We sell toys to a large retail chain that reopens our prices every year. For its next range it wants a radio-controlled flying car: a small car that drives on four wheels and takes off as a quadcopter.

1. Volume is 100,000 a year. Factory cost aim is US$15, without transmitter and packaging. We must find savings each year, so bought parts should be common catalogue types.
2. It runs from one 3.7 V rechargeable supply and hovers for 0.12 hours on a charge, drawing about 18 W.
3. On a fresh battery, full throttle lifts at least 1.4 times its own weight.
4. Mass ready to fly: 122 g.
5. With the rotors at any angle it fits a space 310 mm long, 310 mm wide and 85 mm high.
6. It drives at 1.5 m/s or more on a smooth floor, forwards and backwards, and turns round in a passage 1.1 m wide without stopping. Ground clearance is at least 5 mm.
7. It survives a landing at 1 m/s on any single wheel.
8. Users replace broken rotors themselves with a small screwdriver. It must not be possible to fit the wrong one.
9. The battery is changed by hand, without tools, and charged outside the toy. It needs UN 38.3 transport approval.
10. It films the view ahead onto a memory card that comes out without opening the body. Lamps show which end is the front.
11. Use is indoors and dry, at 10 to 35 °C, by people of 14 and over.

**Design reasoning**

**What flying asks of a car**

1. **Loads.** My estimate of the complete toy is 140 g, above the 122 g asked for, so I size everything on 140 g. Weight is 0.140 × 9.81 = 1.37 N, and the lift needed is 1.4 × 1.37 = 1.9 N. A landing on one corner stops about a quarter of the mass: ½ × 0.035 × 1² = 0.0175 J. If the tyre gives 3 mm as a spring, the peak is 2 × 0.0175 / 0.003 = 12 N at that wheel.

**Lift from one small cell**

2. **Large geared rotors.** Four rotors of about 135 mm stand 139 mm apart across the car and 146 mm along it. Ideal hover power is 4.3 W (1.37^1.5 / √(2 × 1.2 × 0.0576 m²)). Rotors of 100 mm, small enough to sit directly on the motors, need 5.8 W. At equal efficiency that turns an 18.5 W hover into 25 W and leaves about 5 minutes, so direct drive loses.

3. **Brushed motors.** Brushless motors last longer but need four speed controllers, which the US$15 aim doesn't allow. Each rotor has an 8 × 20 mm coreless motor and a 9 : 56 gear pair. At 2 A it gives 1.16 × 6.22 × 0.9 = 6.5 mN m, against an estimated 5 mN m in hover.

4. **Cell.** At an estimated 5 A, 0.12 h takes 0.6 Ah, or 80% of a 750 mAh cell. The most that everything can draw together is 11.4 A, of which the rotor motors take 4 × 2.5 A. The 25C cell can give 18.75 A. Plug and fuse are rated 15 A and 12 A.

5. **Rotor drive as one unit.** A nylon carrier holds the motor and both bronze bushes, so the gear centres of 9.75 mm don't depend on the shells. The 1.5 mm hardened shaft runs in bushes 22.7 mm apart from middle to middle. An O-ring grips the motor. The top of the carrier is pressed into a collar in the upper shell.

6. **Rotors that can't be mixed up.** Diagonal rotors turn alike. Counterclockwise sleeves have a round seat with a flat, and clockwise ones a square seat. Neither enters the other's hub. One screw from above holds each rotor.

**Driving and steering under the rotors**

7. **Steered front wheels.** Two driven rear wheels turning at different speeds would save the steering. But with fixed front wheels, sliding the nose sideways takes ½ weight × 140 mm = 70 mm × weight, and the rear tyres can give only 2 × ¼ weight × 95 mm = 47.5. It wouldn't turn, so the front wheels steer.

8. **Steering.** A 9 mm servo horn turning 22° moves 8 mm knuckle arms by 25°. Full tyre scrub asks at most 0.8 N of the tie rod (2 × 0.34 N × 0.8 × 10.5 mm / 7.25 mm at full lock). A spring saver parts at 1 N, which is 9 mN m at the horn, inside the servo's 10 mN m rating. At full lock the saver passes 14 mN m, against 20 mN m from the servo at its peak.

9. **Rear drive.** One 7 × 16 mm motor drives the solid axle through 4 × 3.27 × 4 = 52.4 : 1. It gives 0.37 × 52.4 × 0.9³ = 14 mN m, about where the tyres slip. The 51 mm tyres at an estimated 700 rpm run 1.9 m/s. There is no differential, to save mass and cost.

10. **Wheel loads.** The 2 mm rear axle sees 12 N × 8 mm / 0.785 mm³ = 120 MPa, and the 1.8 mm front stubs 12 N × 6.2 mm / 0.573 mm³ = 130 MPa. Hardened 420 stainless steel yields above 1,000 MPa. In front, a polycarbonate bracket takes each upper kingpin's load to the lower shell. Two ribs of the upper shell back it, to keep it off the rotor gear 0.7 mm away; how far they give at 12 N has still to be worked out.

**A light body that closes round it all**

11. **Two shells.** An H-shaped body parts at axle height, 25.5 mm, so each shell forms half of the bearing beside each rear wheel. The lower shell is PP with 0.75 mm walls and the upper one painted ABS with 0.9 mm. I don't dare fill thinner walls over this length. The tie rod is PP like the lower shell, so warmth and damp don't change the toe.

12. **Open vents.** Slots in beams, towers and belly cool the motors. Dry indoor use lets me leave out seals.

13. **Cell, board, camera and lamps.** The cell lies low in the middle under a framed box, which also carries the flight board. A quarter-turn latch frees the door. The camera hangs in a case under the nose, with a notch for the card. Red lamps face forward and green ones back.

14. **Leads.** Motor leads run down inside the towers and along the beams. Forks carry them over the tie rod and the axle. All leads but the battery's plug into the edges of the board. The battery socket is on a flying lead, so it lifts out with the cell.

**Making**

- Shells, frames, gears, rotors, rims and lenses: injection moulded, as 100,000 a year pays for tools. One carrier serves four corners, one rim four wheels, and one knuckle and one bracket both sides.
- Nylon meshes with acetal at every gear stage.
- Tyres: moulded foam rubber, stretched on.
- Rotor shafts and stub axles: headed or cut from stainless wire, knurled and hardened. The axle gear is moulded onto the rear axle.
- Saver spring: wound from music wire. Cell pads: die-cut foam.
- Bought: motors, servo, cell, camera, switch, connectors, bushes, O-rings, pins and 40 screws, all of one 1.4 mm thread.

**Assembly**

1. Build four rotor drives, each with the motor of its own sense. Put shaft and sleeve in from above, press the main gear on from below, then fit the O-ring and the motor.
2. Into the lower shell go the switch, latch, door and battery box, then the gearbox with its axle.
3. Add the front wheels, tie rod, servo and kingpin brackets.
4. Add the lamps and rotor drives, then the camera from below, then the board and its plugs.
5. Lower the upper shell with its canopy and drive eight screws from below.
6. Press on the rear wheels, screw on the rotors and put in the cell.

For service, rotors and cell come off from outside. The drives, gearbox and board are reached by taking off the rotors and the eight shell screws.

**Check against the brief**

1. Cost: not costed; suppliers' prices have to be summed before tools are ordered. Brushed motors, plain bushes, shared mouldings and one screw thread serve it. Connectors, switch and pins are catalogue types; whether motors with knurled shafts are has to be asked.
2. Hover for 0.12 h at about 18 W from 3.7 V: to be tested; estimated 5 A × 3.7 V = 18.5 W.
3. Lift: to be tested. I estimate 2.2 N on a fresh cell, 1.6 times the weight, before the loss from air striking the beams. That may take 2.2 − 1.9 = 0.3 N at most, and must be calculated before release.
4. Mass: missed, about 140 g against 122 g, still without rotor guards. The shell walls are the main cause. Before release both shells must get thinner walls, filled through more gates, which may weaken them in a landing. A filling trial has to show how much of the 18 g and the guards' mass this saves, and the buyer has to say whether the rest is acceptable. The model still has the 0.75 mm and 0.9 mm shell walls and no rotor guards.
5. Space: met, about 275 wide, 282 long and 73 mm high over the turning rotors, against 310, 310 and 85 mm, still without guards.
6. Speed: to be tested, estimated 1.9 m/s both ways, as an H-bridge reverses the motor. Turning: to be tested; the geometry sweeps 0.93 m over the blades and up to 0.93 + 2 × 0.014 = 0.96 m with guards, but the solid axle pushes the car wide. How wide must be found from the tyres' grip; past 1.1 m, the knuckles need more lock. Clearance: met, 7.4 mm under the camera against 5 mm.
7. Landing: to be tested, with the thinner shells and the guards on.
8. Rotor change: met, by one screw each and by seats of 3.8 mm (round) and 4.3 mm (square, over its corners) against wrong holes of 3.5 and 4.0 mm.
9. Battery by hand, charged outside: met, with a quarter-turn latch and a plug that comes out with the cell. UN 38.3: to be tested, with the cell maker's certificate.
10. Card and lamps: met, with a 12 mm notch outside the body for the 11 mm card, and red ahead, green behind. Picture: to be tested.
11. Use: met for dry rooms; 10 to 35 °C is to be tested, as the motors run warm. Safe use is missed: the blades have no guards, and an age limit doesn't keep them off fingers and eyes. Before anyone flies it, a guard must go round the outer side of each rotor, within the (310 − 282) / 2 = 14 mm left beyond the blades. It must cover the whole height of the blade tips, about 69 to 73 mm above the floor, and a push from a finger mustn't bring it into the blades. How stiff its ring and arms must be for that has to be worked out; it adds mass, so lift and hover time must be worked out again. Even with such a guard the blades stay open from above, from below and toward the middle of the car.

design.py (build123d, millimetres) builds the pieces and their assembly, and ends with product, the parts list, where each made piece names the folder of its shop programs. Its other words: bodies: what moves as one, the first standing still; joins: how the copies of a body hold; joints: a tree, each at 0 in the pose drawn; stops: copies that meet at the end of a range; loops: pins that close a linkage; couples: gears, screws, belts and cables; followers: pushed along until they touch; rolls: how it runs on the floor; cables: drawn only; order: each copy with the way it comes from, and how far; show: about six seconds of the product at work; along: threaded on before the wire is fixed; in_place: wound, tied or threaded where it sits; limbs: a latch, tab or flap that bends as part of its piece; yearly: how many are made in a year; spec: the ratings, loads, sizes and flows of such a product; drives: what moves each axis; balances: it walks, flies, swims or balances. Part 1 of 3:

FILE: design.py
"""Flying car: a toy that drives on four wheels and flies on four geared rotors. The nose points to -y; left and right are as seen from ahead."""
import functools
import math
from bisect import bisect
from itertools import accumulate

from build123d import *


# ---- Axes
WHEEL_X, FRONT_Y, REAR_Y = 95, -70, 70
TYRE_D, TYRE_W, TYRE_EDGE = 51, 9, 2.6
SEAM = TYRE_D / 2  # the shells part at the height of the axles
ROTOR_X, ROTOR_Y, HUB_Z = 69.5, (FRONT_Y, 76), 72.5
KINGPIN_X, STEER_ARM, HORN_ARM, STEER_LOCK = 84.5, 8, 9, 22

# ---- Mouldings and their screws
WALL, TOP_WALL, THIN, NYLON, PLATE = 0.75, 0.9, 0.75, 0.65, 1  # in the lower shell, in the upper shell, in PP frames and rims, in nylon, in door and latch
DRAFT, SLIM_DRAFT, LEAD_IN = 1, 0.6, 0.3
SCREW_D, HEAD_D, HEAD_H, PILOT, CLEAR, BOSS_D, WELL_D = 1.4, 2.7, 1.16, 1.1, 1.55, 3, 3.2
WASHER_HEAD_D, PILOT_DEEP = 5, 4.5  # each screw forms its own thread, 3.7 deep or more, which also locks it
RING_CORD, LATCH_CORD, RING_SQUEEZE = 1, 0.8, 0.22  # O-rings grip the motors and the latch, whatever the mouldings' scatter
ring_seat = lambda d, cord=RING_CORD: d + 2 * cord * (1 - RING_SQUEEZE)

# ---- Skin. A wing's rows: x, leading edge, trailing edge, crest, height over the seam, depth under it
FRONT_WING = [(15, -90.3, -48.5, -67, 15.4, 10.6), (31, -88.4, -49, -67, 15.3, 10.6), (53, -85.4, -51, -67, 14.3, 10.4), (82, -80, -54, -67, 12.9, 10.2)]
REAR_WING = [(10.5, 61, 92.5, 73.5, 14.2, 10.4), (27.5, 60.6, 93.3, 73, 14.3, 10.4), (34, 60.4, 93.8, 72.5, 16.8, 10.4), (45, 60.5, 93.3, 72.5, 16.1, 10.4), (62, 61.2, 92, 73, 15, 10.3), (90, 63.7, 89.5, 74, 13, 10)]
FRONT_TIP, REAR_TIP, TIP_R, WING_ROOT, ROOT_BLEND = 79.4, 87.8, 1, 10, 1
FRONT_FULL, REAR_FULL, FUSELAGE_FULL = (3.1, 2.7, 2.7), (3.2, 2.3, 2.7), (3.5, 3.5, 3.5)  # front, back and underside: 2 is an ellipse, more is fuller
# The fuselage's rows: y, half width, height, depth
BELLY = 14.5
FUSELAGE = [(-90, 22.6, 7.6, 7.4), (-78, 23.2, 11, 9), (-66, 23.5, 13.8, 11), (-48, 23.4, 15, 11), (-20, 23.7, 15, 11), (10, 25.4, 15, 11), (39, 27.3, 14.9, 11), (56, 27.6, 14.5, 11), (72, 24.5, 14, 11), (93, 20, 12.5, 10)]
NOSE, TAIL = 12, 11
CANOPY_Y, CANOPY_L, CANOPY_W, CANOPY_Z, CANOPY_HIGH, CANOPY_FULL = 4.5, 127, 39, 38, (17.2, 14.4), (2.1, 2.1, 2.1)
ROOF_PLAN, ROOF_STEP = [(0, -13.7), (10.8, -7.8), (12.2, 9), (12.8, 35), (6, 57)], 0.4  # the right half of the raised roof
ROOF_RIB, ROOF_RIB_W, ROOF_RIB_H = [(6.8, -9), (6.8, 28), (9.6, 35), (7.2, 46)], 0.9, 0.25  # the right one of two frame ribs on it
CANOPY_WALL, CANOPY_LEDGE, CANOPY_SCREWS = 0.83, 1.4, [(0, -45), (0, 56)]
TOWER_PLAN, TOWER_CORNER = [(51.2, 3.9), (60.3, 9), (75.1, 4.3)], 3  # a tower's six corners: x, and distance ahead of and behind its rotor
TOWER_FOOT, TOWER_TOP, TOWER_STEP, TOWER_DRAFT, TOWER_BLEND, TOWER_WELL_D = 35, 59.3, 53.3, 1.8, 1, 5.7
COLLAR_D, COLLAR_Z, COLLAR_LEAD = 5.1, 49.8, 0.6  # a collar under the tower's step holds the top of the rotor drive
TOWER_SLOT_X, TOWER_SLOT_Z, TOWER_SLOT_IN, SLOT_W = (57.6, 63.7), 45.7, (4.3, 4.7), 2.1
VENT_PITCH, VENT_COUNT = 3.85, 4
VENTS = [(57, 30.3, -78.9), (60.7, 34, 66.6)]  # front and rear beam: first x, sill, inner end
UNDER_VENTS = [(57, 19.5, -74.5), (57, 19.5, -60.5), (60.7, 19.5, 69), (60.7, 19.5, 83)]
LAMP_X, LENS_L, LENS_H, LENS_PROUD, LENS_SUNK, LENS_WALL = 43.7, 18.4, 5.6, 1.1, 1.45, 1
LAMP_BOARD_L, LAMP_PEG_X, LAMP_PEG_D, LAMP_PAD_PITCH, BOARD_T = 23, 9.8, 1.3, 5, 0.8

# ---- Gears
MODULE, SHIFT, BACKLASH = 0.3, 0.35, 0.04
PINION_TEETH, MAIN_TEETH, STEP_TEETH, STEP_PINION_TEETH, AXLE_TEETH = 9, 56, 36, 11, 44
PINION_L, GEAR_W, GEAR_WEB, GEAR_HUB_D, PRESS = 4, 2.4, 0.8, 3.6, 0.05  # nylon meshes with acetal at every stage
centres = lambda pinion, wheel: MODULE * (pinion + wheel) / 2  # carriers and gearbox are nylon, whose swelling in room air adds the play

# ---- Rotor drive
MOTOR_OFF = centres(PINION_TEETH, MAIN_TEETH)
MOTOR_D, MOTOR_L, MOTOR_SHAFT_D, MOTOR_SHAFT_L = 8, 20, 1, 5
KNURL_D, KNURL_TEETH, KNURL_L = 1.08, 10, 3  # a straight knurl on each motor's shaft bites into its pinion
SHAFT_D, SHAFT_L, SHAFT_Z = 1.5, 34.3, 27.7
SHAFT_FOOT_D, SHAFT_FOOT_L, SHAFT_TOP_D, SHAFT_TOP_L = 1.3, 3.85, 1.6, 4.8  # the knurled ends: the foot, 1.4 over its knurl, passes the bushes, and the top never enters them
BUSH_D, BUSH_L, BUSH_PLAY, END_PLAY = 3, 2, 0.04, 0.25  # end play at each bush as moulded; the carrier takes half of it when damp and warm
CARRIER_Z, CARRIER_T, CUP_TOP, CUP_RIBS, TUBE_TOP, TUBE_D = 31.8, 0.8, 38.8, 6, 56.5, 4.4
CARRIER_TOP, MOTOR_RING_Z = CARRIER_Z + CARRIER_T, CUP_TOP - 0.9
TAIL_SCREW, CARRIER_SCREW, CARRIER_RESTS = 22.5, 17.4, (10.6, 3.5)  # from the rotor shaft
FIN_D, PEG_D = COLLAR_D + 0.08, 1.6  # over the tube's four fins, which crush into the collar
MAIN_GEAR_Z, SLEEVE_D, SEAT_L, SEAT_GAP = 28.2, 4.7, 7.5, 0.2
SEAT_D, SEAT_FLAT, SEAT_SQUARE, SEAT_CORNER = 3.8, 1.4, 3.3, 0.3  # each hand has a seat of its own, which the other hand's rotor doesn't fit

# ---- Rotor. The blade's rows: radius, height of its back on the spar, slope, camber; its plan: radius, distance ahead of the spar
BLADE = [(0, 0, 0, 0.018), (4, -0.3, 0.17, 0.018), (10, -0.6, 0.29, 0.018), (18, -0.7, 0.31, 0.018), (40, -0.3, 0.26, 0.022), (84, -0.6, 0.13, 0.025)]
BLADE_PLAN = [(3.5, -6.3), (17.5, -15.2), (67.5, -6.2), (67, 3), (3.2, 7.2)]
BLADE_T, HUB_D, HUB_L, HUB_SCREW = 0.75, 6, 11, 2.5
HUB_FOOT = HUB_Z - HUB_L
# Each rotor: its side, its y, its hand (1 turns counterclockwise from above) and the angle at which it stands
ROTORS = {"front left": (-1, ROTOR_Y[0], 1, -54.5), "front right": (1, ROTOR_Y[0], -1, 53.5), "rear left": (-1, ROTOR_Y[1], -1, 48), "rear right": (1, ROTOR_Y[1], 1, -51)}

# ---- Wheels and steering
RIM_D, RIM_LIP_D, RIM_HUB_D, RIM_HUB = 42, 43.6, 4, (-6, 3.5)
SPOKES, SPOKE_W, SPOKE_DEEP, SPOKE_WAIST, SPOKE_WAIST_R = 8, (3.8, 1.2), 4.6, 3.2, 15  # T-section, widest at the hub; its rib deepens again to carry the tyre's bed
RIM_EDGE, RIM_BEAD, TYRE_BORE = 2.6, 0.4, 40.8  # the tyre is stretched over a bead on the rim's outer edge
AXLE_D, AXLE_L, STUB_D, STUB_HEAD_D, STUB_HEAD_H, STUB_PLAY = 2, 197, 1.8, 3.4, 0.8, 0.15
REAR_HUB_GAP = 0.7  # the gearbox locates the axle, and the warm shells grow toward its wheels
KNUCKLE_D, KNUCKLE_Z, KNUCKLE_BOSS_D, KNUCKLE_BOSS_L = 6, (20.7, 29.2), 5, 8.6
STUB_L = WHEEL_X + RIM_HUB[1] + STUB_PLAY - KINGPIN_X + KNUCKLE_BOSS_L / 2  # stubs and rear axle are pressed through until they meet a flat anvil, which sets the wheels' play
UPPER_PIN_D, UPPER_PIN_TOP, LOWER_PIN_D, LOWER_PIN_FOOT, LINK_PIN_D, PIN_PLAY = 2.9, 37.5, 2.5, 17.4, 2, 0.2
EYE_D, BRACKET_Z, BRACKET_T, BRACKET_W = 6.6, 34.6, 1.2, 9.7
BRACKET_FOOT, BRACKET_HEEL, BRACKET_WEB, BRACKET_FLANGE = (22.2, 23.6), 71.6, (78.3, 79.4), (78.2, 80.8)  # its foot's heights, and x of its heel and its upright
BRACKET_JOG, BRACKET_JOG_Z, BRACKET_PARTING = 0.5, (26.6, 28), 79.2  # over the knuckle's boss, its web steps away from the main gear
BUTTRESS_X, BUTTRESS_Z, BUTTRESS_LEAD = (74.5, BRACKET_FLANGE[0] + 0.05), 33.4, 0.8  # two ribs of the upper shell back its flanges against the wheel's load
BRACKET_SCREW_X, BRACKET_PEG_X, BRACKET_PITCH, FLANGE_GAP = 76.2, 73.2, 3.8, 6.6
ARM_Z, ARM_ROOT_R, ARM_R = (16.2, 20.6), 5.8, 3.2
ROD_Y, ROD_Z, ROD_H, ROD_W = FRONT_Y + STEER_ARM, 22.4, 2.5, 2.8
ROD_RESTS = [(-11, ROD_Y), (11, ROD_Y), (0, FRONT_Y)]  # ribs 0.25 under the tie rod and its arm keep it up in a landing
# Servo saver: the two legs of a spring on the tie rod pinch a lug and the horn's pin. They part at 1 N, and at full lock pass 14 mN m to the servo
SAVER_WIRE, SAVER_D, SAVER_PITCH, SAVER_TURNS, SAVER_KINK, SAVER_KINK_R, SAVER_PRELOAD = 0.5, 4.2, 0.56, 3.5, 25, 1, 40
SAVER_Z, SAVER_TOP, SAVER_POST_D, SAVER_LUG, SAVER_LEG, SAVER_GAP = 26.45, 29, 3.3, (3.6, 5.2), 12, LINK_PIN_D + 0.04
SERVO_Y, SERVO_X, SERVO_W, SERVO_Z, SERVO_LUG_Z, SERVO_LUGS = ROD_Y + HORN_ARM, (-4.2, 12), 8.3, (16.2, 31.2), 27, (-6.3, 14.1)
SPLINE_D, SPLINE_TEETH, SPLINE_TOP, HORN_T = 3, 16, 33.4, 1

# ---- Ground drive
STEP_Y = (REAR_Y - centres(STEP_PINION_TEETH, AXLE_TEETH) - centres(STEP_PINION_TEETH, STEP_TEETH), REAR_Y - centres(STEP_PINION_TEETH, AXLE_TEETH))
DRIVE_Y = STEP_Y[0] - centres(PINION_TEETH, STEP_TEETH)
DRIVE_D, DRIVE_L, DRIVE_FACE, MOTOR_MOUTH = 7, 16, -6.2, 4.6
DRIVE_RING_X = -14  # the motor's ring lies between two screws
DRIVE_WINDOWS, DRIVE_WINDOW_Z, DRIVE_VENT_L = [(-20.8, -15.9), (-12.1, -7.6)], 2.1, 9  # air from vents in the belly washes the bare can
GEAR_HALF, GEAR_ROOM, STEP_WHEEL_X, AXLE_WHEEL_X, GEAR_PIN_D, GEAR_PIN_L = 5, 5.2, (-5, -1.5), 2, 1, 14
EAR_T, EAR_R, AXLE_PLAY, AXLE_GEAR_COLLAR = 1, 2.5, 0.15, 6.4
GATE_WELL = 0.5  # the nib of a step gear's gate lies so far under the face that bears on the gearbox
# Two screws squeeze the motor's ring, and one at each end of the gear train keeps the halves shut under its load
GEARBOX_SCREWS, GEARBOX_PEGS = [(DRIVE_RING_X, DRIVE_Y - 6.8), (DRIVE_RING_X, DRIVE_Y + 6.8), (0, 80.4), (0, DRIVE_Y - 5.6)], [(-10.5, DRIVE_Y - 6.8), (3.5, 80.4)]

# ---- Cell, board, switch and shell screws
CELL, CELL_Y, PAD, PAD_CORNER, PAD_PITCH = (24, 45, 9), 5.5, (12, 8, 4), 1.5, 34  # two pads of soft foam, squeezed by a third, hold the cell with four times its weight
BAY_W, BAY_Y, BAY_TOP, COAMING_TOP = 26, (-27, 29), 27.2, 17.9
BULKHEAD, BULKHEAD_T, BAY_BEVEL, DOOR_RIB_TOP = -18, 1.2, 1.6, 17.2  # behind the bulkhead and over the door's ribs, 47 x 26 x 10 are free for a swollen cell; the plugs lie ahead of it
BAY_NOTCHES, BAY_SILL = [(-29, -20.9), (-14.5, -1), (5.2, 25.5)], 18.6
DOOR_HALF, DOOR_FRONT, DOOR_GAP, HINGE_Y, HINGE_R, HINGE_PIN_D, HINGE_PIN_END = 14, -28, 0.2, 31.5, 1.2, 2, 16.2
DOOR_RIB, DOOR_SWING, LUG_X, LUG_W = 46, 179, (14.3, 17.3), 4  # the hinge lies in the belly's face, so that the door folds right back
LATCH_Y, LATCH_T, LATCH_HUB, LATCH_PEG_R, LATCH_PEG_D, LATCH_SWING, TONGUE_R, TONGUE_L = -33, 1.2, 4, 4.6, 2, 90, 2.2, 6
RING_D, RING_Z = 3, BELLY + LATCH_HUB - 0.8  # the ring round its hub keeps the latch where it is set
FINGER_W, FINGER_T, FINGER_GAP, FINGER_ARC = 1.3, 2.8, 0.2, 105  # its peg stands on a springy finger, and clicks past a nub in the slot when it shuts
DETENT, DETENT_AT = 0.35, (-8, 18, 26)  # the nub's height, and the angles of its foot, crest and heel: to open, the peg climbs a ramp of 17 degrees
BOX_SCREWS, BOX_SCREW_Z = [(-18.2, 27.4), (18.2, 27.4)], 21
BOARD_Z, BOARD_W, BOARD_Y, BOARD_R, BOARD_HOLE_D = BAY_TOP + 3.1, 38, (-31, 13), 1.5, 1.6
BOARD_SCREWS = [(x, y) for y in (-18, 2) for x in (-16.7, 16.7)]
# Sockets of 1.25 mm pitch on the board's edges: x, edge (-1 front, 1 rear), pins
SOCKETS = {"front left motor": (-14.6, -1, 2), "front left lamp": (-9.25, -1, 2), "camera": (-3.3, -1, 3), "servo": (3.3, -1, 3), "front right lamp": (9.25, -1, 2), "front right motor": (14.6, -1, 2),
           "ground motor": (-13.5, 1, 2), "rear left motor": (-8.1, 1, 2), "rear left lamp": (-2.7, 1, 2), "rear right lamp": (2.7, 1, 2), "rear right motor": (8.1, 1, 2), "switch": (13.5, 1, 2)}
PIN_PITCH, SOCKET_DEEP, SOCKET_H, PLUG_OUT = 1.25, 5.5, 3.5, 1.2
CELL_SOCKET_AT, CELL_SOCKET, CELL_PITCH, CELL_PLUG_OUT = (-3, -24.5, 21.2), (8, 4.4, 8), 3, 7  # on a flying lead, which lifts 30 out of the bay with the cell
CELL_PAD, CELL_NOTCH = (5.4, -22.2), (7.6, 11.6)  # where that lead's plus is soldered into the board, and where the cell's own lead passes the bulkhead
SWITCH_AT, SWITCH, SWITCH_Z, SWITCH_THROW, SWITCH_PITCH = (9, 40.5), (8.6, 3.8, 3.6), 16.2, 2, 2.5  # SS-12D00
SWITCH_SCREW, SWITCH_TOP = (SWITCH_AT[0], SWITCH_AT[1] + 3.5), SWITCH_Z + SWITCH[2]  # a washer head holds the switch against the finger's push
FORK_X, FORK_Y, FORK_Z, FORK_W, FORK_TURN = 27, {-1: -67.5, 1: 74}, 30.5, 2.4, 25  # forks carry the leads over tie rod and axle
BODY_SCREWS, BODY_SCREW_Z = [(side * x, y) for x, y in ((18.3, -42), (21, 36)) for side in (-1, 1)], 28.5
WING_SCREWS = [(side * (ROTOR_X - TAIL_SCREW), y) for side, y, _, _ in ROTORS.values()]
CARRIER_SCREWS = [(side * (ROTOR_X - CARRIER_SCREW), y) for side, y, _, _ in ROTORS.values()]
BRACKET_SCREWS = [(side * BRACKET_SCREW_X, FRONT_Y + way * BRACKET_PITCH / 2) for side in (-1, 1) for way in (-1, 1)]
LIP_TABS, LIP_H = [(FRONT_WING, 73), (REAR_WING, 82)], 1.6

# ---- Camera
CAMERA_FRONT, CAMERA_W, CAMERA_Z, CAMERA_LENS_Z, CAMERA_LENS_D = -83, 13.4, 7.4, 13.4, 4.6
TRAY_Y, TRAY_W, TRAY_Z, TRAY_TOP = (-74, -41), 22, 9.4, 18
CAMERA_SCREWS, CAMERA_SCREW_Z, CAMERA_SEAT, CAMERA_LEAD = [(0, -67), (0, -46)], 10.8, 15.1, (-6.4, -46.8)
CAMERA_BOARD_Z, CAMERA_POST, CAMERA_POST_D = CAMERA_SCREW_Z + WALL, (-6.9, -57), 4.2  # a post holds the camera's board down
CAMERA_VENT = (3, -56.5)  # the camera's heat goes into the body
CAMERA_HEAD_W, CAMERA_HEAD_Y, CAMERA_HEAD_Z = 5.6, (-79.5, -77), (10.6, 16)  # its head stands in a cradle of the case, under a pad of the belly
LUG_Z = CAMERA_BOARD_Z + BOARD_T + 0.1

UP = (Align.CENTER, Align.CENTER, Align.MIN)
CUT = Mode.SUBTRACT
ALONG_X = Rot(0, 90, 0)


# ---------------------------------------------------------------- features, added to the open builder
def lean(height, draft=DRAFT):
    return abs(height) * math.tan(math.radians(draft))


def peg(places, d, free, root, mode=Mode.ADD, draft=DRAFT, lead=0):
    """Round bosses or cored holes along z: d across at height free, and wider toward root. lead chamfers a boss's free end or a hole's mouth."""
    way, r0, r1 = math.copysign(1, root - free), d / 2, d / 2 + lean(root - free, draft)
    start = [(r0 - lead, free), (r0, free + way * lead)] if lead and mode == Mode.ADD else [(r0, free)]
    end = [(r1, root - way * lead), (r1 + lead, root)] if lead and mode == CUT else [(r1, root)]
    turned([(0, free), *start, *end, (0, root)], places, mode)


def turned(outline, places=((0, 0),), mode=Mode.ADD):
    """Bodies of revolution about upright axes, from an outline of (radius, z)."""
    body = Solid.revolve(Face(Wire.make_polygon([(r, 0, z) for r, z in outline])), 360, Axis.Z)
    add([body.moved(p if isinstance(p, Location) else Pos(p[0], p[1], 0)) for p in places], mode=mode)


def drafted(sketch, root, free, mode=Mode.ADD, draft=DRAFT):
    """Extrudes a sketch from height root to height free, narrowing on the way."""
    faces = [face.moved(Pos(0, 0, root)) for face in sketch.faces()]
    extrude([face if face.normal_at().Z * (free - root) > 0 else -face for face in faces], amount=abs(free - root), taper=draft, mode=mode)


def block(xs, ys, free, root, mode=Mode.ADD, draft=DRAFT, r=0):
    """A rib, pad or pocket that spans xs and ys at height free, and is wider toward root."""
    more = lean(root - free, draft)
    size = (abs(xs[1] - xs[0]) + 2 * more, abs(ys[1] - ys[0]) + 2 * more)
    with BuildSketch() as plan, Locations((sum(xs) / 2, sum(ys) / 2)):
        RectangleRounded(*size, r + more) if r else Rectangle(*size)
    drafted(plan.sketch, root, free, mode, draft)


def about(middle, size):
    return middle - size / 2, middle + size / 2


def twin(a, ra, b, rb):
    """Two circles and what lies between their tangents."""
    way, side = math.atan2(b[1] - a[1], b[0] - a[0]), math.acos((ra - rb) / math.dist(a, b))
    on = lambda c, r, t: (c[0] + r * math.cos(way + t), c[1] + r * math.sin(way + t))
    with BuildSketch() as plan:
        with BuildLine():
            ThreePointArc(on(a, ra, side), on(a, ra, math.pi), on(a, ra, -side))
            Line(on(a, ra, -side), on(b, rb, -side))
            ThreePointArc(on(b, rb, -side), on(b, rb, 0), on(b, rb, side))
            Line(on(b, rb, side), on(a, ra, side))
        make_face()
    return plan.sketch


def teeth(count):
    """An involute spur gear with a tooth on +x. Pinions are shifted out, with their tips shortened, and wheels in."""
    shift, pressure, pitch = (SHIFT if count < STEP_TEETH else -SHIFT), math.radians(20), MODULE * count / 2
    base, root, tip = pitch * math.cos(pressure), pitch + MODULE * (shift - 1.2), pitch + MODULE * min(shift + 1, 1.25)
    involute = lambda a: math.tan(a) - a
    half = lambda r: (MODULE * (math.pi / 2 + 2 * shift * math.tan(pressure)) - BACKLASH) / (2 * pitch) + involute(pressure) - involute(math.acos(min(base / r, 1)))
    at = lambda r, k, side: (r * math.cos(2 * math.pi * k / count + side * half(r)), r * math.sin(2 * math.pi * k / count + side * half(r)))
    flank, edges = [max(base, root), (max(base, root) + tip) / 2, tip], []
    for k in range(count):
        edges += [Edge.make_three_point_arc(*(at(r, k, side) for r in flank)) for side in (-1, 1)]
        edges += [Edge.make_line(at(root, k, side), at(base, k, side)) for side in (-1, 1) if base > root]
        edges += [Edge.make_line(at(tip, k, -1), at(tip, k, 1)), Edge.make_line(at(root, k, 1), at(root, k + 1, -1))]
    face = Face(Wire(edges))
    return face if face.normal_at().Z > 0 else -face


# ---------------------------------------------------------------- the skin
def section(x, y0, y1, crest, high, deep, full, slope, way):
    """The outline across X at x: y0 to y1 wide at the seam, highest and deepest at crest. Both halves lean in from the seam by slope, the draft.
    It is in one piece over the seam (way 1) or under it (-1)."""
    fine, points = [], []
    for k in range(401):
        t = (k / 200 - way / 2) * math.pi
        c, s = round(math.cos(t), 9), round(math.sin(t), 9)
        half, tall, power = (y1 - crest if c > 0 else crest - y0), (high if s > 0 else -deep), 2 / full[2 if s <= 0 else c > 0]
        rise = abs(s) ** power
        fine.append((x, crest + (half - min(slope * abs(tall), 0.3 * half) * rise) * math.copysign(abs(c) ** power, c), tall * rise))
    for quarter in (fine[k:k + 101] for k in range(0, 400, 100)):
        run = [0, *accumulate(map(math.dist, quarter, quarter[1:]))]
        for s in (run[-1] * k / 9 for k in range(9)):
            i = bisect(run, s) - 1
            points.append(tuple(a + (b - a) * (s - run[i]) / (run[i + 1] - run[i]) for a, b in zip(quarter[i], quarter[i + 1])))
    return Wire([Edge.make_spline(points, periodic=True, parameters=list(range(37)))])


def between(rows, places, knots=None):
    """Rows at the given places, on curves that pass through the given rows and never overshoot them."""
    knots = knots or [row[0] for row in rows]
    rates = [[(v - u) / (q - p) for u, v in zip(a, b)] for a, b, p, q in zip(rows, rows[1:], knots, knots[1:])]
    slopes = [rates[0], *([2 * p * q / (p + q) if p * q > 0 else 0 for p, q in zip(a, b)] for a, b in zip(rates, rates[1:])), rates[-1]]
    out = []
    for s in places:
        k = min(max(bisect(knots, s) - 1, 0), len(rows) - 2)
        h = knots[k + 1] - knots[k]
        t = (s - knots[k]) / h
        out.append([(1 + 2 * t) * (1 - t) ** 2 * a + t * (1 - t) ** 2 * h * p + t * t * (3 - 2 * t) * b + t * t * (t - 1) * h * q for a, b, p, q in zip(rows[k], rows[k + 1], slopes[k], slopes[k + 1])])
    return out


def hull(rows, full, wall, domes, count, way=1):
    """A smooth solid along X through rows (x, y0, y1, crest, height, depth), less a wall all round. domes: the lengths over which its ends close."""
    near = lambda rows: [(rows[max(k - 1, 0)], rows[min(k + 1, len(rows) - 1)]) for k in range(len(rows))]
    thick = lambda a, b, i: wall * math.hypot(1, (b[i] - a[i]) / (b[0] - a[0]))
    rows = [(r[0], r[1] + thick(a, b, 1), r[2] - thick(a, b, 2), r[3], r[4] - thick(a, b, 4), r[5] - thick(a, b, 5)) for r, (a, b) in zip(rows, near(rows))]
    full = [n + (n - 2) * wall / (SEAM - BELLY) for n in full]  # a fuller inside keeps the wall even round the shoulders
    first, last = rows[0][0] + domes[0], rows[-1][0] - domes[1]
    dome = lambda x, way, length: [(x + way * (length - 1.15 * wall) * math.cos(t), math.sin(t)) for t in map(math.radians, range(7, 88, 4)) if length]
    spots = dome(first, -1, domes[0]) + [(first + (last - first) * k / 40, 1) for k in range(41 if last > first else 1)] + dome(last, 1, domes[1])[::-1]
    rows = [(x, crest + (y0 - crest) * f, crest + (y1 - crest) * f, crest, high * f, deep * f) for (x, f), (_, y0, y1, crest, high, deep) in zip(spots, between(rows, [x for x, _ in spots]))]
    knots = [0, *accumulate(math.hypot(b[0] - a[0], 1.5 * (b[1] - a[1])) for a, b in zip(rows, rows[1:]))]
    rows = between(rows, [knots[-1] * k / (count - 1) for k in range(count)], knots)
    steep = [min(math.hypot(1, (b[1] - a[1]) / (b[0] - a[0])), 4) for a, b in near(rows)]
    return Solid.make_loft([section(*r, full, lean(s, 1.5), way) for r, s in zip(rows, steep)])


def tower(y, wall):
    """The right-hand tower over a motor and its rotor shaft, six-sided, and stepped down round the shaft."""
    with BuildSketch() as plan:
        Polygon(*[(x, y - off) for x, off in TOWER_PLAN], *[(x, y + off) for x, off in TOWER_PLAN[::-1]], align=None)
        fillet(plan.vertices(), TOWER_CORNER)
        if wall:
            offset(amount=-wall)
    with BuildPart() as pod:
        drafted(plan.sketch, TOWER_FOOT - wall, TOWER_TOP - wall, draft=TOWER_DRAFT)
        if not wall:
            fillet(pod.edges().group_by(Axis.Z)[-1], TIP_R)
        block((ROTOR_X - 1 - wall, FRONT_TIP), about(y, 20), TOWER_STEP - wall, HUB_FOOT, CUT)
        peg([(ROTOR_X, y)], TOWER_WELL_D + 2 * wall, TOWER_STEP - wall, HUB_FOOT, CUT)
    return pod.part


def wing(rows, tip, full, y, way, wall):
    """The right half of a beam, with its tower."""
    with BuildPart() as lobe:
        add(hull(rows, full, wall, (WING_ROOT, 0), 34, way).moved(Pos(0, 0, SEAM)))
        split(bisect_by=Plane((tip - wall, 0, SEAM), z_dir=(1, 0, way * lean(1))), keep=Keep.BOTTOM)
        if not wall:
            fillet(lobe.faces().sort_by(Axis.X)[-1].edges(), TIP_R)
        if way > 0:
            add(tower(y, wall))
        if way > 0 and not wall:
            fillet(lobe.edges(Select.NEW), TOWER_BLEND)
    return lobe.part


@functools.cache
def fuselage(way, wall=0):
    return hull([(y, -half, half, 0, high, deep) for y, half, high, deep in FUSELAGE], FUSELAGE_FULL, wall, (NOSE, TAIL), 56, way).moved(Pos(0, 0, SEAM) * Rot(0, 0, 90))


@functools.cache
def skin(way, wall=0):
    """The H-shaped body over the seam (way 1) or under it (-1), less a wall all round."""
    right = [wing(FRONT_WING, FRONT_TIP, FRONT_FULL, ROTOR_Y[0], way, wall), wing(REAR_WING, REAR_TIP, REAR_FULL, ROTOR_Y[1], way, wall)]
    with BuildPart() as body:
        add(fuselage(way, wall))
        add(right + [half.mirror(Plane.YZ) for half in right])
        fillet(body.edges(Select.NEW), ROOT_BLEND + wall)
        split(bisect_by=Plane.XY.offset(SEAM), keep=Keep.TOP if way > 0 else Keep.BOTTOM)
    return body.part


def shelled(outer, inner):
    """The wall between a body and the room in it, which stand on one plane."""
    rims = [body.faces().filter_by(Plane.XY).sort_by(SortBy.AREA)[-1] for body in (outer, inner)]
    faces = [face for body in (outer, inner) for face in body.faces() if face not in rims]
    return Solid(Shell([*faces, Face(rims[0].outer_wire(), [rims[1].outer_wire()])]))


def bubble(wall=0):
    """The canopy's dome with its raised roof and the ribs on it, less a wall all round."""
    rows = [(way * CANOPY_L / 2, -CANOPY_W / 2, CANOPY_W / 2, 0, high, high) for way, high in zip((-1, 1), CANOPY_HIGH)]
    egg = hull(rows, CANOPY_FULL, wall, (CANOPY_L / 2, CANOPY_L / 2), 40).moved(Pos(0, CANOPY_Y, CANOPY_Z) * Rot(0, 0, 90))
    with BuildSketch() as panel:
        Polygon(*ROOF_PLAN, *[(-x, y) for x, y in ROOF_PLAN[:0:-1]], align=None)
        fillet(panel.vertices(), 4)
        if wall:
            offset(amount=-wall)
    with BuildSketch() as ribs:
        Polygon(*[(x + ROOF_RIB_W / 2, y) for x, y in ROOF_RIB], *[(x - ROOF_RIB_W / 2, y) for x, y in ROOF_RIB[::-1]], align=None)
        mirror(about=Plane.YZ)
    with BuildPart() as dome:
        add(egg)
        for plan, step, draft in [(panel, ROOF_STEP, DRAFT)] + [(ribs, ROOF_STEP + ROOF_RIB_H, 0)] * (not wall):
            with BuildPart():
                drafted(plan.sketch, CANOPY_Z + 3, HUB_FOOT, draft=draft)
                add(egg.moved(Pos(0, 0, step)), mode=Mode.INTERSECT)
        split(bisect_by=Plane.XY.offset(CANOPY_Z))
    return dome.part


def oval(more):
    """The canopy's outline on its seat, and so much more all round."""
    with BuildSketch() as plan, Locations((0, CANOPY_Y)):
        Ellipse(CANOPY_W / 2 + more, CANOPY_L / 2 + 1.15 * more)
    return plan.sketch


def on_edge(rows, x, way):
    """A frame on the seam of a right wing at x, on its leading (way -1) or trailing edge (1): z points out and y up."""
    a, b, c = (row[1 if way < 0 else 2] for row in between(rows, (x - 1, x, x + 1)))
    return Plane((x, b, SEAM), x_dir=Vector(2, c - a, 0) * -way, z_dir=Vector(a - c, 2, 0) * way)


def both_sides(plane):
    """The places of a frame on the left and on the right."""
    flip = lambda v: Vector(-v.X, v.Y, v.Z)
    return [Plane(flip(plane.origin), x_dir=-flip(plane.x_dir), z_dir=flip(plane.z_dir)).location, plane.location]


LAMPS = both_sides(on_edge(FRONT_WING, LAMP_X, -1)) + both_sides(on_edge(REAR_WING, LAMP_X, 1))
LAMP_BACK = LENS_SUNK + LENS_WALL + BOARD_T
SIDES = [Location(), Location((0, 0, 0), (0, 0, 180))]


def slot(x, ys, sill, top):
    """A vent with round ends, as the cavity's steel forms it."""
    with BuildPart() as blade:
        block(about(x, SLOT_W), sorted(ys), sill, top, r=SLOT_W / 2 - 0.05, draft=SLIM_DRAFT)
        fillet(blade.edges().group_by(Axis.Z)[0 if top > sill else -1], SLOT_W / 2 - 0.15)
    return blade.part


def vents(rows, top):
    return [slot(side * (x + k * VENT_PITCH), (inner - 11, inner), sill, top) for x, sill, inner in rows for k in range(VENT_COUNT) for side in (-1, 1)]


@functools.cache
def upper_windows():
    """What the upper shell's cavity forms: vents and tower slots."""
    with BuildPart() as cuts:
        add(vents(VENTS, TOWER_SLOT_Z - 2))
        add([slot(side * x, (y + way * inner, y + way * 11), TOWER_SLOT_Z, HUB_FOOT) for x, inner in zip(TOWER_SLOT_X, TOWER_SLOT_IN) for side, y, _, _ in ROTORS.values() for way in (-1, 1)])
    return cuts.part


@functools.cache
def seam_notches(way):
    """What a shell's core forms in its rim (way 1: upper shell): lamp openings, and the gaps for the steering."""
    with BuildPart() as cuts:
        with BuildSketch(*LAMPS):
            SlotOverall(LENS_L + 0.2, LENS_H + 0.2)
        extrude(amount=LENS_SUNK - 0.1, both=True)
        split(bisect_by=Plane.XY.offset(SEAM), keep=Keep.TOP if way > 0 else Keep.BOTTOM)
        for side in (-1, 1):
            across = (side * (FRONT_TIP - 2.5), side * (FRONT_TIP + 0.5))
            if way > 0:
                block(across, about(FRONT_Y, BRACKET_W + 0.3), BRACKET_Z + BRACKET_T + 0.1, SEAM)
            else:
                block(across, (FRONT_Y - ARM_ROOT_R, ROD_Y + 2.6), BRACKET_FOOT[0], SEAM)  # the steering arms meet the wall under it at full lock
    return cuts.part


def axle_bearings(way):
    """Both shells end in half a bearing for the rear axle."""
    ends = [Pos(0, REAR_Y, SEAM) * side * ALONG_X for side in SIDES]
    with BuildPart() as bosses:
        peg(ends, AXLE_D + 2.4, WHEEL_X + RIM_HUB[0] - REAR_HUB_GAP, REAR_TIP - WALL / 2, draft=0)
        split(bisect_by=Plane.XY.offset(SEAM), keep=Keep.TOP if way > 0 else Keep.BOTTOM)
    add(bosses.part)
    peg(ends, AXLE_D + PIN_PLAY, REAR_TIP - 2, WHEEL_X, CUT, 0)


@functools.cache
def deck(wall=0):
    """The upper half of the body with the recess for the canopy, less a wall all round."""
    with BuildPart() as body:
        add(skin(1, wall))
        extrude(oval(0.15 + wall).moved(Pos(0, 0, CANOPY_Z - wall)), amount=6, mode=CUT)
    return body.part


# ---------------------------------------------------------------- shells
@functools.cache
def buttress():
    """A rib under the front beam's roof. Its bevel leads it in behind a flange of the kingpin bracket as the shells close."""
    with BuildPart() as rib:
        block(BUTTRESS_X, about(0, TOP_WALL), BUTTRESS_Z, TOWER_SLOT_Z, draft=SLIM_DRAFT)
        chamfer(rib.edges().group_by(Axis.Z)[0].sort_by(Axis.X)[-1], BUTTRESS_LEAD)
    return rib.part


def make_upper_shell():
    with BuildPart() as bosses:
        for places, foot in ((WING_SCREWS, CARRIER_TOP), (BODY_SCREWS, BODY_SCREW_Z + 1)):
            peg(places, BOSS_D - 0.2, foot, TOWER_SLOT_Z, draft=SLIM_DRAFT, lead=0.2)
            peg(places, PILOT, TOWER_SLOT_Z, foot, CUT, 0, 0.15)
        add([buttress().moved(Pos(0, y, 0) * side) for y in about(FRONT_Y, FLANGE_GAP + 2 * WALL) for side in SIDES])
        add(deck(TOP_WALL / 2), mode=Mode.INTERSECT)
    with BuildSketch() as hatch:  # the opening under the canopy
        add(oval(-CANOPY_LEDGE))
        with Locations(*CANOPY_SCREWS):
            Rectangle(CANOPY_W, HEAD_D + 2, mode=CUT)
        with Locations(*CANOPY_SCREWS):
            Circle(CLEAR / 2)
    with BuildPart() as shell:
        add(shelled(deck(), deck(TOP_WALL)))
        axle_bearings(1)
        drafted(hatch.sketch, CANOPY_Z + 1, CANOPY_Z - TOP_WALL - 0.3, CUT, 0)
        shafts = [(side * ROTOR_X, y) for side, y, _, _ in ROTORS.values()]
        peg(shafts, COLLAR_D + 2 * TOP_WALL + 0.2, COLLAR_Z, TOWER_STEP - TOP_WALL / 2)
        peg(shafts, COLLAR_D, TOWER_STEP + 0.5, COLLAR_Z, CUT, 0, COLLAR_LEAD)
        add([upper_windows(), seam_notches(1)], mode=CUT)
        add(bosses.part)
    return shell.part


def door_opening(more=0):
    return about(0, 2 * (DOOR_HALF + DOOR_GAP + more)), (DOOR_FRONT - DOOR_GAP - more, HINGE_Y + HINGE_R + 0.1 + more)


@functools.cache
def lower_windows():
    """What the lower shell's cavity forms: vents, screw wells, and the seats for latch and camera."""
    with BuildPart() as cuts:
        add(vents(UNDER_VENTS, BELLY - 1))
        for places, seat in ((WING_SCREWS, CARRIER_Z - 1), (BODY_SCREWS, BODY_SCREW_Z)):
            peg(places, WELL_D, seat, BELLY - 1, draft=SLIM_DRAFT)
            peg(places, CLEAR, seat + 1.2, seat - 1, draft=0)
        peg(CAMERA_SCREWS, BOSS_D + 0.25, CAMERA_SEAT, BELLY - 1)
        peg(CAMERA_SCREWS, PILOT, CAMERA_SEAT + 4.4, BELLY, draft=0)
        peg([(0, LATCH_Y)], RING_D + 0.15, BELLY + LATCH_HUB + 0.5, BELLY - 1, draft=SLIM_DRAFT)
        peg([(side * KINGPIN_X, FRONT_Y) for side in (-1, 1)], LOWER_PIN_D + PIN_PLAY, ARM_Z[1] + 0.2, BELLY, draft=0)
        for side in (-1, 1):  # the knuckles' arms are cored from below
            block((side * (FRONT_TIP + 0.4), side * (KINGPIN_X - 2.3)), about(FRONT_Y, 5.4), ARM_Z[1] - 1.2, BELLY, r=0.5)
    return cuts.part


def knuckle_arms(less=0):
    """The arms that the knuckles stand on, in plan."""
    with BuildSketch() as plan:
        add([twin((side * (FRONT_TIP - 4), FRONT_Y), ARM_ROOT_R - less, (side * KINGPIN_X, FRONT_Y), ARM_R - less) for side in (-1, 1)])
        Rectangle(2 * (FRONT_TIP - WALL / 2), 400, mode=CUT)
    return plan.sketch


def latch_slot():
    """The slot that the latch's peg runs in, with room for it to spring inward past the nub."""
    rim, (foot, crest, heel) = LATCH_PEG_R + LATCH_PEG_D / 2, DETENT_AT
    at = lambda r, angle: Vector(0, -r).rotate(Axis.Z, angle)
    with BuildSketch() as plan:
        for r in (LATCH_PEG_R, LATCH_PEG_R - DETENT):
            SlotArc(Edge.make_circle(r, start_angle=-92, end_angle=LATCH_SWING - 86), LATCH_PEG_D + 0.4)
        with BuildLine():
            ThreePointArc(at(rim + 0.25, foot), at(rim + (0.25 - DETENT) / 2, (foot + crest) / 2), at(rim - DETENT, crest))
            Polyline(at(rim - DETENT, crest), at(rim + 0.25, heel), at(rim + 1, crest), at(rim + 0.25, foot))
        make_face(mode=CUT)
    return plan.sketch


def make_lower_shell():
    floor = BELLY - 0.5
    with BuildPart() as fittings:
        # Posts under the motor carriers, ribs and pegs under the kingpin brackets, rests for the tie rod, and posts with a cup for the upper shell's bosses
        peg(WING_SCREWS, WELL_D + 2 * WALL, CARRIER_Z, floor, draft=SLIM_DRAFT)
        for side, y, _, _ in ROTORS.values():
            block((side * (ROTOR_X - TAIL_SCREW + 2), side * (ROTOR_X - CARRIER_SCREW)), about(y, WALL), CARRIER_Z - 1.3, floor, draft=SLIM_DRAFT)
            peg([(side * (ROTOR_X - CARRIER_RESTS[0]), y + way * CARRIER_RESTS[1]) for way in (-1, 1)], 1.2, CARRIER_Z, floor, draft=SLIM_DRAFT)
        for x, y in BRACKET_SCREWS:
            side = math.copysign(1, x)
            block((side * BRACKET_HEEL, side * FRONT_TIP), about(y, WALL), BRACKET_FOOT[0], floor, draft=SLIM_DRAFT)
            peg([(side * BRACKET_PEG_X, y)], PEG_D - 0.1, BRACKET_FOOT[1], floor, draft=SLIM_DRAFT, lead=LEAD_IN)
        for x, y in ROD_RESTS:
            block(about(x, WALL if x else 5), about(y, 4.5 if x else WALL), ROD_Z - 0.25, floor, draft=SLIM_DRAFT)
        peg(BODY_SCREWS, WELL_D + 2 * WALL, BODY_SCREW_Z + 2, floor, draft=SLIM_DRAFT)
        peg(BODY_SCREWS, BOSS_D, BODY_SCREW_Z + 1, BODY_SCREW_Z + 2, CUT, lead=0.2)
        # Posts for the battery box and board, the switch, the servo, the gearbox, the carriers, the brackets, the camera and the latch
        for places, top, depth in ((BOARD_SCREWS, BAY_TOP, 8), (BOX_SCREWS, BOX_SCREW_Z, PILOT_DEEP), ([SWITCH_SCREW], SWITCH_TOP, PILOT_DEEP),
                                   ([(x, SERVO_Y) for x in SERVO_LUGS], SERVO_LUG_Z, 8), (GEARBOX_SCREWS, SEAM - EAR_T, 8), (CARRIER_SCREWS, CARRIER_Z, 8), (BRACKET_SCREWS, BRACKET_FOOT[0], 5.2)):
            peg(places, BOSS_D, top, floor, draft=SLIM_DRAFT, lead=0.2)
            peg(places, PILOT + 0.04 - 2 * lean(depth, SLIM_DRAFT), top - depth, top, CUT, SLIM_DRAFT, 0.15)
        peg(CAMERA_SCREWS, BOSS_D + 2, CAMERA_SEAT + 1.1, floor)
        peg(CAMERA_SCREWS, BOSS_D, CAMERA_SEAT + 5.1, floor)
        peg([(0, LATCH_Y)], ring_seat(RING_D, LATCH_CORD) + 2 * THIN, BELLY + LATCH_HUB - 0.2, floor)
        peg([(0, LATCH_Y)], ring_seat(RING_D, LATCH_CORD), RING_Z - LATCH_CORD / 2, BELLY + LATCH_HUB - 0.2, CUT, 0, 0.1)
        # Coaming round the battery door, with the saddles of its hinge
        block(*door_opening(WALL), COAMING_TOP - 1, floor, r=1)
        block(about(0, 2 * LUG_X[1] + 0.2), about(HINGE_Y, LUG_W + 0.2), COAMING_TOP, floor)
        # Pocket for the switch, forks for the leads, ribs for the lamps and tabs along the seam
        block(about(SWITCH_AT[0], SWITCH[0] + 2 * WALL + 0.1), about(SWITCH_AT[1], SWITCH[1] + 2 * WALL + 0.1), SWITCH_Z + 2, floor)
        block(about(SWITCH_AT[0], SWITCH[0] + 0.15), about(SWITCH_AT[1], SWITCH[1] + 0.15), SWITCH_Z, SWITCH_Z + 2.2, CUT, 0)
        add([lead_fork().moved(Location((side * FORK_X, y, 0), (0, 0, side * way * FORK_TURN))) for way, y in FORK_Y.items() for side in (-1, 1)])
        add([lamp_ribs().moved(place) for place in LAMPS])
        add([lip_tab().moved(place) for rows, x in LIP_TABS for way in (-1, 1) for place in both_sides(on_edge(rows, x, way))])
        add(inside_lower(), mode=Mode.INTERSECT)
    with BuildPart() as shell:
        add(shelled(skin(-1), skin(-1, WALL)))
        axle_bearings(-1)
        add(seam_notches(-1), mode=CUT)
        drafted(knuckle_arms(), ARM_Z[1], ARM_Z[0], draft=3)
        add(fittings.part)
        peg([CAMERA_POST], CAMERA_POST_D, LUG_Z, BELLY + 0.5)
        peg([(TONGUE_R + 0.85, LATCH_Y + 3.3), (-TONGUE_L, LATCH_Y - TONGUE_R - 0.85)], PEG_D, BELLY - LATCH_T, BELLY + 0.3)  # the latch's stops
        block(about(0, CAMERA_HEAD_W - 1.6), CAMERA_HEAD_Y, CAMERA_HEAD_Z[1], CAMERA_HEAD_Z[1] + 1)
        for side in (-1, 1):
            block([side * x for x in LUG_X], about(HINGE_Y, LUG_W), LUG_Z, BELLY + 1.3, r=0.5)
            block((side * (FRONT_TIP - WALL), side * (FRONT_TIP - 0.05)), about(FRONT_Y, 2 * ARM_ROOT_R - 1), BRACKET_FOOT[0], ARM_Z[1])
        block(about(0, 2 * HINGE_PIN_END + 0.3), about(HINGE_Y, HINGE_PIN_D + 0.15), BELLY - HINGE_PIN_D / 2 - 0.05, COAMING_TOP + 0.2, CUT, SLIM_DRAFT)
        add(lower_windows(), mode=CUT)
        with BuildSketch(Plane.XY.offset(floor)):
            (x0, x1), (y0, y1) = door_opening()
            with Locations((0, (y0 + y1) / 2)):
                Rectangle(x1 - x0, y1 - y0)
            with Locations(SWITCH_AT):
                Rectangle(1.5 + SWITCH_THROW + 0.6, 2.1)
            with Locations(CAMERA_LEAD):
                RectangleRounded(4, 6.2, 0.5)
            with Locations(CAMERA_VENT):
                RectangleRounded(12, 13, 2)
            with Locations((DRIVE_FACE - DRIVE_L / 2, DRIVE_Y)), GridLocations(VENT_PITCH, 0, VENT_COUNT, 1):
                SlotOverall(DRIVE_VENT_L, SLOT_W, rotation=90)
            with Locations((0, LATCH_Y)):
                add(latch_slot())
        extrude(amount=COAMING_TOP - floor + 0.5, mode=CUT)
    return shell.part


@functools.cache
def inside_lower():
    """All that lies above the seam, or inside the middle of the lower shell's wall."""
    with BuildPart() as room:
        with Locations((0, 0, SEAM)):
            Box(260, 260, 60, align=UP)
        add(skin(-1, WALL / 2))
    return room.part


@functools.cache
def lead_fork():
    """A post with a notch, in which a lamp's lead and a motor's lie one on the other."""
    with BuildPart() as fork:
        block(about(0, THIN), about(0, FORK_W + 2 * WALL), FORK_Z + 3, BELLY, draft=SLIM_DRAFT)
        block(about(0, 2), about(0, FORK_W), FORK_Z, FORK_Z + 3, CUT)
    return fork.part


@functools.cache
def lamp_ribs():
    """Two slotted ribs that hold a lens and its board against the wall, in a lamp's frame."""
    with BuildPart() as ribs:
        for x in (-LAMP_PEG_X - 0.9, LAMP_PEG_X + 0.9):
            block(about(x, WALL), (-1, LAMP_BACK + 1.4), 0, BELLY - SEAM, draft=SLIM_DRAFT)
            block(about(x, WALL), (LAMP_BACK, LAMP_BACK + 1.4), 2, 0, draft=0)
        block(about(0, LAMP_BOARD_L + 2), (LENS_SUNK - 0.1, LAMP_BACK + 0.1), -LENS_H / 2 - 0.1, 3, CUT, 0)
    return ribs.part.moved(Rot(-90, 0, 0))


@functools.cache
def lip_tab():
    """A rib on the lower shell's wall whose top lines up the upper shell, in a frame on the seam."""
    with BuildPart() as tab:
        block(about(0, WALL), (-1, 2.8), 0, BELLY - SEAM, draft=SLIM_DRAFT)
        block(about(0, WALL), (TOP_WALL + 0.25, 2.8), LIP_H, 0, draft=0)
        chamfer(tab.edges().group_by(Axis.Z)[-1].sort_by(Axis.Y)[0], 0.6)
    return tab.part.moved(Rot(-90, 0, 0))


def make_canopy():
    with BuildPart() as bosses:
        peg(CANOPY_SCREWS, BOSS_D - 0.2, CANOPY_Z, HUB_FOOT, draft=SLIM_DRAFT)
        peg(CANOPY_SCREWS, PILOT - 0.35, HUB_FOOT, CANOPY_Z, CUT, SLIM_DRAFT - 0.1, 0.15)
        add(bubble(CANOPY_WALL / 2), mode=Mode.INTERSECT)
    with BuildPart() as canopy:
        add(shelled(bubble(), bubble(CANOPY_WALL)))
        add(bosses.part)
    return canopy.part


def bay_notches():
    """The gaps between the battery box's three hoops, which let the cell's heat out, and the one ahead of them, which takes the slack of the flying lead."""
    with BuildPart() as gaps:
        for ys in BAY_NOTCHES:
            block(about(0, BAY_W + 3), ys, BAY_SILL, BAY_TOP + PLATE)
    return gaps.part

def make_battery_box():
    rim = BELLY + PLATE + 0.05
    with BuildPart() as seat:  # the pads push the cell up into this bevel, which centres it; a larger cell sits a little lower
        block(about(0, BAY_W + 0.6), (BULKHEAD - 0.4, BAY_Y[1] + 0.3), BAY_TOP - BAY_BEVEL, BAY_TOP, draft=0)
        block(about(0, BAY_W - 2 * BAY_BEVEL + 0.1), about(CELL_Y, CELL[1] + 0.4), BAY_TOP, BAY_TOP - BAY_BEVEL, CUT, 45)
    with BuildPart() as box:
        block(about(0, BAY_W + 2 * THIN), (BAY_Y[0] - THIN, BAY_Y[1] + THIN), BAY_TOP + THIN, rim, r=1, draft=SLIM_DRAFT)
        for x, y in BOARD_SCREWS:
            drafted(twin((x, y), 2, (math.copysign(BAY_W / 2, x), y), 2.7), BAY_TOP, BAY_TOP + 2 * THIN, draft=0)
        peg(BOARD_SCREWS, BOSS_D + 0.3, BOARD_Z, BAY_TOP)
        for side, (x, y) in zip((-1, 1), BOX_SCREWS):  # fingers that shut the hinge's saddles, each with an ear
            block((side * (LUG_X[0] + 0.1), side * HINGE_PIN_END), (BAY_Y[1] - 3, HINGE_Y + 1.2), BOX_SCREW_Z + PLATE, COAMING_TOP)
            block((side * (LUG_X[0] + 0.15), side * (HINGE_PIN_END - 0.05)), about(HINGE_Y, HINGE_PIN_D - 0.2), rim, COAMING_TOP)
            block((side * BAY_W / 2, side * (DOOR_HALF + 1)), (BAY_Y[1] - 2.9, BAY_Y[1]), BOX_SCREW_Z + PLATE, COAMING_TOP)
            drafted(twin((x, y), 1.8, (side * (HINGE_PIN_END + 0.3), y + 0.4), 1.7), BOX_SCREW_Z, BOX_SCREW_Z + PLATE, draft=0)
        peg(BOX_SCREWS, CLEAR, BOX_SCREW_Z, BOX_SCREW_Z + PLATE, CUT, 0)
        block(about(0, BAY_W), BAY_Y, BAY_TOP, rim, CUT, SLIM_DRAFT, 0.3)
        block(about(0, BAY_W + 0.4), (BULKHEAD - BULKHEAD_T + 0.1, BULKHEAD - 0.1), DOOR_RIB_TOP + 0.2, BAY_TOP, draft=SLIM_DRAFT)  # it stops the cell's whole end in a crash
        add(seat.part)
        block(CELL_NOTCH, about(BULKHEAD, 4), CELL_SOCKET_AT[2] + CELL_PITCH, rim, CUT)
        peg(BOARD_SCREWS, CLEAR, BAY_TOP, BOARD_Z, CUT, 0)
        add(bay_notches(), mode=CUT)
    return box.part


def make_battery_door():
    ends = [Pos(0, HINGE_Y, BELLY) * side * ALONG_X for side in SIDES]
    with BuildPart() as door:
        with BuildSketch(Plane.XY.offset(BELLY)):
            with Locations((0, HINGE_Y)):
                Rectangle(2 * DOOR_HALF, HINGE_Y - DOOR_FRONT, align=(Align.CENTER, Align.MAX))
            with Locations(*[(side * SWITCH_AT[0], 2 * HINGE_Y - SWITCH_AT[1]) for side in (-1, 1)]):
                RectangleRounded(SWITCH_THROW + 2.6, 3, 0.8, mode=CUT)  # room for the switch when the door lies open
            with Locations((0, CELL_Y)), GridLocations(4, 0, 5, 1):
                SlotOverall(24, 2, rotation=90, mode=CUT)  # air for the cell
        extrude(amount=PLATE)
        for side in (-1, 1):  # ribs that keep the door flat under the pads
            block((side * (BAY_W / 2 - 0.2 - PLATE), side * (BAY_W / 2 - 0.2)), (BAY_Y[0] + 1, BAY_Y[1] - 1), DOOR_RIB_TOP, BELLY + PLATE)
        peg(ends, 2 * HINGE_R, DOOR_HALF, 0, draft=0)
        peg(ends, HINGE_PIN_D, HINGE_PIN_END, DOOR_HALF, draft=0, lead=LEAD_IN)
        block(about(0, 8), about(HINGE_Y - DOOR_RIB, PLATE), BELLY - PLATE, BELLY)  # a rib for the fingernail; the open door rests on it
    return door.part


def make_latch():
    root = Vector(0, -LATCH_PEG_R).rotate(Axis.Z, -FINGER_ARC)
    with BuildSketch() as finger:
        SlotArc(Edge.make_circle(LATCH_PEG_R, start_angle=270 - FINGER_ARC, end_angle=270), FINGER_W)
        add(twin((0, 0), 1.3, (root.X, root.Y), 0.9))
        with Locations((0, -LATCH_PEG_R)):
            Circle(LATCH_PEG_D / 2)
    with BuildPart() as latch:
        drafted(twin((0, 0), TONGUE_R, (0, TONGUE_L), TONGUE_R), 0, -LATCH_T, draft=0)
        drafted(finger.sketch, -FINGER_GAP, -FINGER_T, draft=0)
        block(about(0, PLATE), (0, 7), -FINGER_T, -LATCH_T)
        peg([(0, 0)], RING_D, LATCH_HUB, 0, draft=SLIM_DRAFT, lead=0.15)  # the screw seats on this hub, and turns with it
        peg([(0, -LATCH_PEG_R)], LATCH_PEG_D, 1.3, -FINGER_GAP, draft=0, lead=0.2)
        peg([(0, 0)], PILOT - 0.05, LATCH_HUB - PILOT_DEEP, LATCH_HUB, CUT, SLIM_DRAFT, 0.15)
    return latch.part


def camera_shape(wall=0):
    """The camera's tray and the housing of its lens, less a wall."""
    with BuildPart() as shape:
        block(about(0, TRAY_W - 2 * wall), (TRAY_Y[0] + wall, TRAY_Y[1] - wall), TRAY_Z + wall, TRAY_TOP + wall, r=2 - wall)
        block(about(0, CAMERA_W - 2 * wall), (CAMERA_FRONT + wall, TRAY_Y[0] + 3.5 - wall), CAMERA_Z + wall, TRAY_TOP + wall, r=1.3 - wall)
    return shape.part


def camera_holes():
    """The lens's opening and the microphone's, which a slide forms."""
    with BuildPart() as pins:
        for z, d in ((CAMERA_LENS_Z, CAMERA_LENS_D + 0.2), (CAMERA_Z + 1.9, 1.1)):
            peg([Pos(0, 0, z) * Rot(90, 0, 0)], d, -CAMERA_FRONT - WALL - 0.05, -CAMERA_FRONT + 15, draft=2)
    return pins.part


def card_slot():
    """A notch for an 11 x 15 memory card in the tray's right side."""
    with BuildPart() as notch:
        block((TRAY_W / 2 - 2, TRAY_W / 2 + 1), about(-56.5, 12), CAMERA_BOARD_Z + BOARD_T, TRAY_TOP)
    return notch.part


def make_camera_case():
    (front, back), foot, floor = CAMERA_HEAD_Y, CAMERA_HEAD_Z[0], CAMERA_Z + WALL
    with BuildPart() as cradle:
        block(about(0, CAMERA_HEAD_W + 2 * WALL), (front - WALL, back + WALL), foot + 1.4, floor)
        block(about(0, CAMERA_HEAD_W + 0.02), (front - 0.01, back + 0.01), floor, foot + 1.4, CUT, SLIM_DRAFT)
        for x in about(0, CAMERA_HEAD_W - WALL):
            block(about(x, WALL + 0.1), (front - 0.2, back + 0.2), foot, floor)
        peg([Pos(0, 0, CAMERA_LENS_Z) * Rot(90, 0, 0)], CAMERA_LENS_D + 0.1, -front - 0.2, -front + 2, CUT, 0)
    with BuildPart() as case:
        add(camera_shape())
        add([camera_shape(WALL), card_slot(), camera_holes()], mode=CUT)
        add(fuselage(-1).moved(Pos(0, 0, -0.05)), mode=CUT)
        add(cradle.part)
        peg(CAMERA_SCREWS, WELL_D + 2 * WALL, CAMERA_BOARD_Z, TRAY_Z + 0.2)
        peg(CAMERA_SCREWS, BOSS_D + 0.1, CAMERA_SEAT, CAMERA_BOARD_Z, draft=SLIM_DRAFT, lead=0.2)
        peg(CAMERA_SCREWS, WELL_D, CAMERA_SCREW_Z, TRAY_Z, CUT)
        peg(CAMERA_SCREWS, CLEAR, CAMERA_SEAT, TRAY_Z, CUT, 0)
    return case.part


def make_lens():
    back = -LENS_SUNK - LENS_WALL
    with BuildPart() as lens:
        with BuildSketch(Plane.XY.offset(back)):
            SlotOverall(LENS_L, LENS_H)
        extrude(amount=LENS_PROUD - back)
        fillet(lens.edges().group_by(Axis.Z)[-1], 1.2)
        with BuildSketch(Plane.XY.offset(back)):
            Rectangle(LAMP_BOARD_L, LENS_H)
        extrude(amount=LENS_WALL)
        with BuildSketch(Plane.XY.offset(back)):
            SlotOverall(LENS_L - 2 * LENS_WALL, LENS_H - 2 * LENS_WALL)
        extrude(amount=LENS_PROUD + LENS_SUNK, taper=DRAFT, mode=CUT)
        peg([(-LAMP_PEG_X, 0), (LAMP_PEG_X, 0)], LAMP_PEG_D - 0.18, -LAMP_BACK, back, draft=0, lead=0.15)
    return lens.part


def make_lamp_board():
    with BuildPart() as board:
        with BuildSketch():
            RectangleRounded(LAMP_BOARD_L, LENS_H, 0.5)
            with GridLocations(2 * LAMP_PEG_X, 0, 2, 1):
                Circle(LAMP_PEG_D / 2, mode=CUT)
        extrude(amount=BOARD_T)
    return board.part


def make_flight_board():
    with BuildPart() as board:
        with BuildSketch():
            with Locations((0, sum(BOARD_Y) / 2)):
                RectangleRounded(BOARD_W, BOARD_Y[1] - BOARD_Y[0], BOARD_R)
            with Locations(*BOARD_SCREWS):
                Circle(BOARD_HOLE_D / 2, mode=CUT)
        extrude(amount=BOARD_T)
    return board.part


# ---------------------------------------------------------------- rotors and their drives
def blade_sheet(top, bottom, half=18):
    """The twisted, cambered sheet that both blades are cut from, between two heights over the blades' backs."""
    sections = []
    for r, z, slope, camber in between([(-r, z, -slope, camber) for r, z, slope, camber in BLADE[:0:-1]] + BLADE, range(-84, 85, 4)):
        arc = lambda up: [(r, t, z + slope * t + camber * half**2 * (-1 if t else 1) + up) for t in (-half, 0, half)]
        a, b = arc(top), arc(bottom)
        sections.append(Wire([Edge.make_bezier(*a), Edge.make_line(a[2], b[2]), Edge.make_bezier(*b[::-1]), Edge.make_line(b[0], a[0])]))
    return Solid.make_loft(sections)


def rotor_seat(hand, more):
    """What drives a rotor: a round with a flat for the counterclockwise ones, a square for the others."""
    with BuildSketch() as plan:
        if hand > 0:
            Circle(SEAT_D / 2 + more)
            split(bisect_by=Plane.YZ.offset(SEAT_FLAT + more), keep=Keep.BOTTOM)
        else:
            Rectangle(SEAT_SQUARE + 2 * more, SEAT_SQUARE + 2 * more)
            chamfer(plan.vertices(), SEAT_CORNER)
    return plan.sketch


def rotor_of_hand(hand):
    with BuildPart() as rotor:
        with BuildSketch() as plan:
            Polygon(*BLADE_PLAN, *[(-r, -t) for r, t in BLADE_PLAN], align=None)
            fillet(plan.vertices(), 1.5)
        extrude(amount=20, both=True)
        add(blade_sheet(0, -BLADE_T), mode=Mode.INTERSECT)
        peg([(0, 0)], HUB_D, -HUB_L, -0.62, draft=SLIM_DRAFT)
        drafted(rotor_seat(hand, 0.12), -HUB_L, SEAT_L - HUB_L, CUT, SLIM_DRAFT)
        peg([(0, 0)], WELL_D, -HUB_SCREW, 1, CUT)
        Hole(CLEAR / 2)
        if hand < 0:
            mirror(about=Plane.XZ, mode=Mode.REPLACE)
    return rotor.part


def make_rotor_ccw():
    return rotor_of_hand(1)


def make_rotor_cw():
    return rotor_of_hand(-1)
